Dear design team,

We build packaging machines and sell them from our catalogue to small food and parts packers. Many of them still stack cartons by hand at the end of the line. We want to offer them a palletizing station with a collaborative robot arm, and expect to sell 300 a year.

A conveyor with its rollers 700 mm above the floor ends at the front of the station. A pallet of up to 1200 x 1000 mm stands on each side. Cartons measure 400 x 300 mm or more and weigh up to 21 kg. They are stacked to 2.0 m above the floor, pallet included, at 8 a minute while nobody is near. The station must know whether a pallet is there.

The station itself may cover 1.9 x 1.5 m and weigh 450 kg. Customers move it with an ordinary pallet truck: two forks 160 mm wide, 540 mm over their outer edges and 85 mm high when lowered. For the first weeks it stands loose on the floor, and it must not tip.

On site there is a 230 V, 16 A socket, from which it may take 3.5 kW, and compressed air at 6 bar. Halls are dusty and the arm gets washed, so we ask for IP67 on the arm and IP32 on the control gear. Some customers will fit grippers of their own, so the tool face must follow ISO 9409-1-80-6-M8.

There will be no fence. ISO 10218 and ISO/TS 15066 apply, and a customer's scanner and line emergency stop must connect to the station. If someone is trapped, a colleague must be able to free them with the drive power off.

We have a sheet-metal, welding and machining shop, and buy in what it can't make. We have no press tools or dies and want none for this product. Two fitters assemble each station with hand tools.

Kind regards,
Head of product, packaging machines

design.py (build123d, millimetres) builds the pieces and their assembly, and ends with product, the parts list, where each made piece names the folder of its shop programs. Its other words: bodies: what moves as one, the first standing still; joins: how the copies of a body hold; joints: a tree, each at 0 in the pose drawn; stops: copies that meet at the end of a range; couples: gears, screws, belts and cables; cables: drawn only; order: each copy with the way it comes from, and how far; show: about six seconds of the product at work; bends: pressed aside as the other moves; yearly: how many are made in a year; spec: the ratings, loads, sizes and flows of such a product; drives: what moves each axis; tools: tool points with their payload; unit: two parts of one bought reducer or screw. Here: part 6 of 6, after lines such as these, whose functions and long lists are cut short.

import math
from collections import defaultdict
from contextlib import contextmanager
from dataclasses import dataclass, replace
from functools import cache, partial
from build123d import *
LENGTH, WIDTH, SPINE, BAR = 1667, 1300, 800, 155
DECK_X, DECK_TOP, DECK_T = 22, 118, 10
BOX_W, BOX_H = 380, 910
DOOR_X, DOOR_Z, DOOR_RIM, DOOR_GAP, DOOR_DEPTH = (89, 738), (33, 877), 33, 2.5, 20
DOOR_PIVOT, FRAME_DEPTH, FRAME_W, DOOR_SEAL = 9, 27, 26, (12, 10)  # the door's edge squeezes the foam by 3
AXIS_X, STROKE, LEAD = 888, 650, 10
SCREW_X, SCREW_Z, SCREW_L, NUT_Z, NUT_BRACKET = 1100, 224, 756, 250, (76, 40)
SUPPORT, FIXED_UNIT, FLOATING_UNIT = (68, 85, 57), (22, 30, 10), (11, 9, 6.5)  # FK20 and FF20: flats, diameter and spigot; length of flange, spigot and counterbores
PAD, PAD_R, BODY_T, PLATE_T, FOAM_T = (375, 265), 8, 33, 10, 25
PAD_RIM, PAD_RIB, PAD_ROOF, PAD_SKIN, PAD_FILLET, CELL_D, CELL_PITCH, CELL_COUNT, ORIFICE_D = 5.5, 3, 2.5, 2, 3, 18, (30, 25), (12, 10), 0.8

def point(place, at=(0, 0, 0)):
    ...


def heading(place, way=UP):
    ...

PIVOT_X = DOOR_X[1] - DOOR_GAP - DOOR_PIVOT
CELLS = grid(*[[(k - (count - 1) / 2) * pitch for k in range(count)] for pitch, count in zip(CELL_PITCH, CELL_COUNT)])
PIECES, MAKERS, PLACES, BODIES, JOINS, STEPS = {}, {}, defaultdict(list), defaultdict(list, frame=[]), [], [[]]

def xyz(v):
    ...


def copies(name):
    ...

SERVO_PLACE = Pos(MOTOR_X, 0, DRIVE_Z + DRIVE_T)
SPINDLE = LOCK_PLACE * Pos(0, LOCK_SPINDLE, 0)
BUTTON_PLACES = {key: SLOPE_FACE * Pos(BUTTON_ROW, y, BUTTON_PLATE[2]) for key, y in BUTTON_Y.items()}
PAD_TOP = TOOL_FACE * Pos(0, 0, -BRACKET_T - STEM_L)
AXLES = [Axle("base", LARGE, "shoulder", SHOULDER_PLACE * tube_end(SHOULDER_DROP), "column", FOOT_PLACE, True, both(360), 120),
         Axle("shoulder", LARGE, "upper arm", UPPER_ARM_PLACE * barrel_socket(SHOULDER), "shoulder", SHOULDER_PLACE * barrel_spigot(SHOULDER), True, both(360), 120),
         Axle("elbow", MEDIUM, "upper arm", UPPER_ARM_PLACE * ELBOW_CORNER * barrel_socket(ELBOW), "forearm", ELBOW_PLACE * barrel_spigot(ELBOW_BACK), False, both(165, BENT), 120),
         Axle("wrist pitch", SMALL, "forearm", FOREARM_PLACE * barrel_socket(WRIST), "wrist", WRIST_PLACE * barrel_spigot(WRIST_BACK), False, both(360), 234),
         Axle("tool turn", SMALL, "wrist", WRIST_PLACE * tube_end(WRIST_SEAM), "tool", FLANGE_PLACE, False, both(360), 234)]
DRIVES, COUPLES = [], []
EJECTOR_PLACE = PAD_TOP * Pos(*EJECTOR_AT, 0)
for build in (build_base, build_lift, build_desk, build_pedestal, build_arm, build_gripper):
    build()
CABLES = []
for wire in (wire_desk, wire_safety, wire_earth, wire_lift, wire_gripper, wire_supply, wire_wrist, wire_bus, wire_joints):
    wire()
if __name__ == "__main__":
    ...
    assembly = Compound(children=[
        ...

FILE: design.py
        *copies("Grommet 26x1.5"),  # Grommet 26x1.5
        *copies("Shoulder housing"),  # Shoulder housing
        *copies("Large seal track"),  # Large seal track
        *copies("Rating plate"),  # Rating plate

        *copies("Large motor housing"),  # Large motor housing
        *copies("Large stator"),  # Large stator
        *copies("Large wave spring"),  # Large wave spring
        *copies("Large rotor shaft"),  # Large rotor shaft
        *copies("Large rotor"),  # Large rotor
        *copies("Large bearing inner ring"),  # Large bearing inner ring
        *copies("Large bearing outer ring"),  # Large bearing outer ring
        *copies("Large bearing balls"),  # Large bearing balls
        *copies("Large tube bearing outer ring"),  # Large tube bearing outer ring
        *copies("Large tube bearing inner ring"),  # Large tube bearing inner ring
        *copies("Large end shield"),  # Large end shield
        *copies("Large lead grommet"),  # Large lead grommet
        *copies("Cap screw M4x16"),  # Cap screw M4x16
        *copies("Large snap ring"),  # Large snap ring
        *copies("Large shaft seal"),  # Large shaft seal
        *copies("Large outer ring"),  # Large outer ring
        *copies("Large flexspline"),  # Large flexspline
        *copies("Large wave generator"),  # Large wave generator
        *copies("Large circular spline"),  # Large circular spline
        *copies("Large inner ring"),  # Large inner ring
        *copies("Cap screw M4x30"),  # Cap screw M4x30
        *copies("Cap screw M3x12"),  # Cap screw M3x12
        *copies("Large tube seal"),  # Large tube seal
        *copies("Large torque sensor"),  # Large torque sensor
        *copies("Large cable tube"),  # Large cable tube
        *copies("Large gauge ring"),  # Large gauge ring
        *copies("Hardened dowel 8x24"),  # Hardened dowel 8x24
        *copies("Cap screw M8x50"),  # Cap screw M8x50
        *copies("Large bearing spacer"),  # Large bearing spacer
        *copies("Large brake"),  # Large brake
        *copies("Large brake disc"),  # Large brake disc
        *copies("Large motor encoder ring"),  # Large motor encoder ring
        *copies("Set screw M3x6"),  # Set screw M3x6
        *copies("Large output encoder ring"),  # Large output encoder ring
        *copies("Post M4x35"),  # Post M4x35
        *copies("Large encoder board"),  # Large encoder board
        *copies("Post M4x6"),  # Post M4x6
        *copies("Heat sink"),  # Heat sink
        *copies("Gap pad"),  # Gap pad
        *copies("Large drive board"),  # Large drive board
        *copies("Grommet 30x1.6"),  # Grommet 30x1.6
        *copies("Cap screw M4x12"),  # Cap screw M4x12
        *copies("Cap screw M6x45"),  # Cap screw M6x45
        *copies("Large seal"),  # Large seal
        *copies("Foot"),  # Foot
        *copies("Washer screw M10x35"),  # Washer screw M10x35
        *copies("Lead bung"),  # Lead bung
        *copies("Foot lid"),  # Foot lid
        *copies("O-ring 189x2"),  # O-ring 189x2
        *copies("Supply connector"),  # Supply connector
        *copies("Bus connector"),  # Bus connector
        *copies("Panel nut M16"),  # Panel nut M16
        *copies("Countersunk screw M4x16"),  # Countersunk screw M4x16
        *copies("Vent plug"),  # Vent plug
        *copies("Cap screw M10x40"),  # Cap screw M10x40
        *copies("Upper arm"),  # Upper arm
        *copies("Medium motor housing"),  # Medium motor housing
        *copies("Medium stator"),  # Medium stator
        *copies("Medium wave spring"),  # Medium wave spring
        *copies("Medium rotor shaft"),  # Medium rotor shaft
        *copies("Medium rotor"),  # Medium rotor
        *copies("Medium bearing inner ring"),  # Medium bearing inner ring
        *copies("Medium bearing outer ring"),  # Medium bearing outer ring
        *copies("Medium bearing balls"),  # Medium bearing balls
        *copies("Medium tube bearing outer ring"),  # Medium tube bearing outer ring
        *copies("Medium tube bearing inner ring"),  # Medium tube bearing inner ring
        *copies("Medium end shield"),  # Medium end shield
        *copies("Medium lead grommet"),  # Medium lead grommet
        *copies("Medium snap ring"),  # Medium snap ring
        *copies("Medium shaft seal"),  # Medium shaft seal
        *copies("Medium outer ring"),  # Medium outer ring
        *copies("Medium flexspline"),  # Medium flexspline
        *copies("Medium wave generator"),  # Medium wave generator
        *copies("Medium circular spline"),  # Medium circular spline
        *copies("Medium inner ring"),  # Medium inner ring
        *copies("Medium tube seal"),  # Medium tube seal
        *copies("Medium torque sensor"),  # Medium torque sensor
        *copies("Medium cable tube"),  # Medium cable tube
        *copies("Medium gauge ring"),  # Medium gauge ring
        *copies("Hardened dowel 6x20"),  # Hardened dowel 6x20
        *copies("Medium bearing spacer"),  # Medium bearing spacer
        *copies("Medium brake"),  # Medium brake
        *copies("Medium brake disc"),  # Medium brake disc
        *copies("Medium motor encoder ring"),  # Medium motor encoder ring
        *copies("Medium output encoder ring"),  # Medium output encoder ring
        *copies("Medium encoder board"),  # Medium encoder board
        *copies("Medium seal"),  # Medium seal
        *copies("Large hub ring"),  # Large hub ring
        *copies("Cap screw M10x35"),  # Cap screw M10x35
        *copies("Elbow housing"),  # Elbow housing
        *copies("Medium seal track"),  # Medium seal track
        *copies("Medium hub ring"),  # Medium hub ring
        *copies("Cap screw M8x30"),  # Cap screw M8x30
        *copies("Forearm sleeve"),  # Forearm sleeve
        *copies("Forearm ring"),  # Forearm ring
        *copies("O-ring 132x2"),  # O-ring 132x2
        *copies("O-ring 135x2"),  # O-ring 135x2
        *copies("Forearm"),  # Forearm
        *copies("Small motor housing"),  # Small motor housing
        *copies("Small stator"),  # Small stator
        *copies("Small wave spring"),  # Small wave spring
        *copies("Small rotor shaft"),  # Small rotor shaft
        *copies("Small rotor"),  # Small rotor
        *copies("Small bearing inner ring"),  # Small bearing inner ring
        *copies("Small bearing outer ring"),  # Small bearing outer ring
        *copies("Small bearing balls"),  # Small bearing balls
        *copies("Small tube bearing outer ring"),  # Small tube bearing outer ring
        *copies("Small tube bearing inner ring"),  # Small tube bearing inner ring
        *copies("Small end shield"),  # Small end shield
        *copies("Small lead grommet"),  # Small lead grommet
        *copies("Small snap ring"),  # Small snap ring
        *copies("Small shaft seal"),  # Small shaft seal
        *copies("Small outer ring"),  # Small outer ring
        *copies("Small flexspline"),  # Small flexspline
        *copies("Small wave generator"),  # Small wave generator
        *copies("Small circular spline"),  # Small circular spline
        *copies("Small inner ring"),  # Small inner ring
        *copies("Cap screw M3x20"),  # Cap screw M3x20
        *copies("Cap screw M2.5x12"),  # Cap screw M2.5x12
        *copies("Small tube seal"),  # Small tube seal
        *copies("Small torque sensor"),  # Small torque sensor
        *copies("Small cable tube"),  # Small cable tube
        *copies("Small gauge ring"),  # Small gauge ring
        *copies("Hardened dowel 4x16"),  # Hardened dowel 4x16
        *copies("Small bearing spacer"),  # Small bearing spacer
        *copies("Small brake"),  # Small brake
        *copies("Small brake disc"),  # Small brake disc
        *copies("Small motor encoder ring"),  # Small motor encoder ring
        *copies("Small output encoder ring"),  # Small output encoder ring
        *copies("Post M3x28"),  # Post M3x28
        *copies("Small encoder board"),  # Small encoder board
        *copies("Post M3x6"),  # Post M3x6
        *copies("Small drive board"),  # Small drive board
        *copies("Grommet 15x1.6"),  # Grommet 15x1.6
        *copies("Cap screw M3x6"),  # Cap screw M3x6
        *copies("Small seal"),  # Small seal
        *copies("Countersunk screw M6x16"),  # Countersunk screw M6x16
        *copies("Wrist housing"),  # Wrist housing
        *copies("Small seal track"),  # Small seal track
        *copies("Small hub ring"),  # Small hub ring
        *copies("Cap screw M5x20"),  # Cap screw M5x20
        *copies("Washer screw M5x20"),  # Washer screw M5x20
        *copies("Flange ring"),  # Flange ring
        *copies("Port cover"),  # Port cover
        *copies("Tool plate"),  # Tool plate
        *copies("O-ring 89x2"),  # O-ring 89x2
        *copies("Shoulder gasket"),  # Shoulder gasket
        *copies("Shoulder cap"),  # Shoulder cap
        *copies("Elbow gasket"),  # Elbow gasket
        *copies("Elbow cap"),  # Elbow cap
        *copies("Elbow back gasket"),  # Elbow back gasket
        *copies("Elbow back cap"),  # Elbow back cap
        *copies("Wrist gasket"),  # Wrist gasket
        *copies("Wrist cap"),  # Wrist cap
        *copies("Wrist back gasket"),  # Wrist back gasket
        *copies("Wrist back cap"),  # Wrist back cap
        *copies("Foot liner"),  # Foot liner
        *copies("Foot band"),  # Foot band
        *copies("Foot band bolt"),  # Foot band bolt
        *copies("Foot band post"),  # Foot band post
        *copies("Conduit clamp"),  # Conduit clamp
        *copies("Conduit holder"),  # Conduit holder
        *copies("Lower arm liner"),  # Lower arm liner
        *copies("Lower arm band"),  # Lower arm band
        *copies("Lower arm band bolt"),  # Lower arm band bolt
        *copies("Lower arm band post"),  # Lower arm band post
        *copies("Upper arm liner"),  # Upper arm liner
        *copies("Upper arm band"),  # Upper arm band
        *copies("Upper arm band bolt"),  # Upper arm band bolt
        *copies("Upper arm band post"),  # Upper arm band post
        *copies("Elbow liner"),  # Elbow liner
        *copies("Elbow band"),  # Elbow band
        *copies("Elbow band bolt"),  # Elbow band bolt
        *copies("Elbow band post"),  # Elbow band post
        *copies("Wrist liner"),  # Wrist liner
        *copies("Wrist band"),  # Wrist band
        *copies("Wrist band bolt"),  # Wrist band bolt
        *copies("Wrist band post"),  # Wrist band post
        *copies("Stem"),  # Stem
        *copies("Dowel 8x18"),  # Dowel 8x18
        *copies("Conduit bracket"),  # Conduit bracket
        *copies("Cap screw M8x20"),  # Cap screw M8x20
        *copies("Nut M8"),  # Nut M8
        *copies("Pad body"),  # Pad body
        *copies("Pad seal"),  # Pad seal
        *copies("Orifice plate"),  # Orifice plate
        *copies("Countersunk screw M3x16"),  # Countersunk screw M3x16
        *copies("Foam"),  # Foam
        *copies("Ejector"),  # Ejector
        *copies("O-ring 15x2"),  # O-ring 15x2
        *copies("Vacuum switch"),  # Vacuum switch
        *copies("Blow-off fitting"),  # Blow-off fitting
    ])


def hinge(name, on, moves, place, span=None, **more):
    return {"name": name, "type": "hinge", "on": on, "moves": moves, "at": xyz(place.position), "axis": xyz(heading(place)), **({"range": [round(v, 1) for v in span]} if span else {}), **more}


DOOR_SWING = 2 * math.degrees(math.atan((DOOR_PIVOT + DOOR_GAP) / DOOR_PIVOT))
product = {
    "name": "Palletizing station with five-axis collaborative arm and lift",
    "yearly": 300,
    "pieces": PIECES,
    "bodies": dict(BODIES),
    # Welds: MAG fillets of 4 on base, lift and column; TIG, ground flush, on the corners of desk and pedestal.
    # The screws of arm, lift, gripper and hinges are set in threadlocker, which also seals those that pass a wall of the arm; it isn't listed
    "joins": JOINS,
    # The arm's ranges are its own. On the station the controller holds the base to half a turn each way, for the conduit, and keeps the upper arm off desk and pedestal
    # Seat and hood close to 6 on the pedestal, so a safety edge runs under their rim. The lift comes down at a safely limited 20 mm/s in its last 130, and all the way
    # unless the outside safeguard is clear: the edge then stops it within 40 ms and 0.9 mm, at about 95 N on a hand, and it backs off upward.
    # Its drag chain is 650 long between the brackets, and its bow stays 25 under the pedestal's roof.
    # Until its feet are anchored, the safety controller holds the tool to 2 m/s and 3 m/s2: that tips the station with 1020 N m, and its weight rights it with 1760.
    # That speed needs both channels of the outside safeguard to say clear. Otherwise the tool is held to 250 mm/s (0.6 J with a carton), and it stops when the inner field is broken.
    "joints": [{"name": "lift", "type": "slide", "on": "frame", "moves": "column", "at": [SCREW_X, 0, NUT_Z], "axis": [0, 0, 1], "range": [0, STROKE]},
               hinge("lift screw", "frame", "lift screw", Pos(SCREW_X, 0, SCREW_Z - FIXED_UNIT[0])),
               hinge("lift rotor", "frame", "lift rotor", SERVO_PLACE),
               *[hinge(a.name, *((a.driven, a.holder) if a.housing_moves else (a.holder, a.driven)), a.housing * Pos(0, 0, a.size.ring_z + a.size.ring[2] / 2), a.span) for a in AXLES],
               *[hinge(a.rotor, a.holder, a.rotor, a.housing * Pos(0, 0, a.size.wall_z)) for a in AXLES],
               hinge("door", "frame", "door", Pos(PIVOT_X, DOOR_PIVOT - BOX_W / 2, DECK_TOP + DOOR_Z[0]), (0, DOOR_SWING - 0.1), after={"latch": 90}, holds_by=["Lock tongue-1", "Door frame-1"]),
               hinge("latch", "door", "latch", SPINDLE, (0, 90), holds_by=["Lock handle-1", "Lock case-1"])],
    "stops": [{"joint": "lift", "at": 0, "between": ["Slide-1", "Buffer-1"]}, {"joint": "lift", "at": STROKE, "between": ["Slide-1", "Buffer-3"]}],
    "bends": [["Door seal-1", "Door-1"]],
    "couples": [{"follows": "lift screw", "drive": "lift", "ratio": -360 / LEAD, "between": ["Ball screw-1", "Ball nut-1"], "unit": True},
                {"follows": "lift rotor", "drive": "lift screw", "between": ["Motor pulley-1", "Screw pulley-1"], "belt": "Timing belt-1"}, *COUPLES],
    "drives": [{"joint": "lift", "by": ["Lift servo-1", "Lift servo shaft-1"], "rated": 2500, "peak": 7000, "speed": 260, "brake": True}, *DRIVES],
    # The station's rated carton, besides the gripper. Stretched out level with it, the shoulder is a little over its rated torque and well under its peak.
    "tools": [{"on": "Foam-1", "at": xyz(point(PAD_TOP, (0, 0, -BODY_T - PLATE_T - FOAM_T))), "payload_kg": 21}],
    # Rails: 230 V 16 A from the inlet through isolator, breaker and filter; 230 V for the drives behind the two safety contactors in series;
    # 48 V 50 A from the robot controller, which plans the moves to stay within it; 24 V 10 A from the logic supply, behind its breaker; 12, 5 and 3.3 V made on each drive board.
    # 48 V 1 A from the release supply, which the 24 V rail feeds ahead of the contactors.
    # Earth: from the inlet to the backplate, and from its terminals to a stud on deck, desk, door, pedestal, column and robot controller, to lift drive, filter, logic supply
    # and brake resistor, and through the supply connector to a lug in the arm's foot.
    # Lift motor and encoder: the lift drive (4.8 A, 14 A peak), behind its breaker, by its motor and encoder cables; the brake resistor hangs on it, and its logic on 24 V.
    # Both lift brakes, 24 V 0.5 A each: a lead each from the brake relay, on a branch fused at 2 A.
    # The column's weight always loads the motor; if that load vanishes the belt has gone, and the drive drops both brakes.
    # Joint motors: a bridge on each joint's drive board, by three leads to its motor socket; rated and peak 48 and 66 A on the large, 24 and 49 A on the medium,
    # 12.5 and 18 A on the small. At full speed they make 41 V between two leads, and draw on the rail only their power's share of that current.
    # 48 V: 2 x 10 mm2 from the controller through the drag chain to the foot; 3 x 4 mm2 a pole through the hollow shafts from board to board as far as the elbow (J1, J2);
    # from there 2 x 2.5 mm2 to each wrist joint, behind a fuse of 15 A (J9, J10). The bus cable runs from board to board all the way (J4, J5; J3, J4 on the small board).
    # The bus ends in 120 ohm at the robot controller, and in 120 ohm at the wrist, where each of the two small boards has 240.
    # Joint brakes, 48 V: J8 of the same board; both encoder rings: J7; the torque sensor's gauges: J6, through the hollow shaft. On the small board these are J7, J6 and J5.
    # Stop button: both channels of the safety controller. The drives first brake the arm and the brakes close; after 0.5 s it drops the contactors and opens both channels
    # of the safe torque off (24 V), each of which cuts the gate drivers and the brake's switch on every board without its controller.
    # Further inputs of the safety controller, a lead each: safety edge, slow zone switch, release button, and the safeguard socket, which has two channels each
    # for a scanner's or gate's outer field, its protective stop, and the line's emergency stop.
    # To free someone without drive power: while the release button's key is held, its 48 V goes through the robot controller onto the bus cable's sixth core. That feeds each board's
    # logic and brake, not its bridge; the one joint that is chosen on the screen lets its brake slip at 5 degrees a second. The lift is wound up through its closed brakes,
    # with 13 N m on a hexagon key, once the hood is off.
    # Bus terminals, a lead each: three buttons, two lamps, two limit switches, four pallet sensors, the gripper's valves and vacuum switch, and the line socket (carton present, conveyor, pallet full).
    # Fans: the terminal strip's 24 V. Screen and service port: the robot controller.
    "cables": CABLES,
    "order": STEPS[0],
    "show": [{"move": {"shoulder": -22, "elbow": -8, "wrist pitch": 30}, "seconds": 1},
             {"move": {"lift": 400, "shoulder": 0, "elbow": 0, "wrist pitch": 0}, "seconds": 1.6},
             {"move": {"base": -90, "tool turn": -90}, "seconds": 1.2},
             {"move": {"shoulder": -25, "elbow": -15, "wrist pitch": 40}, "seconds": 1},
             {"move": {"lift": 0, "base": 0, "shoulder": 0, "elbow": 0, "wrist pitch": 0, "tool turn": 0}, "seconds": 1.8}],
    "spec": {"size": [None, WIDTH, None], "grams": 400000, "volts": 230, "watts": 3500, "ip": 32,
             "flows": [{"of": "air", "bar": 0.8, "in": xyz(point(PAD_TOP, (CELLS[0].X, CELLS[0].Y, -BODY_T - PLATE_T - FOAM_T + 2))), "out": xyz(point(EJECTOR_PLACE, (0, 0, -2))), "bore": ORIFICE_D}]},
}
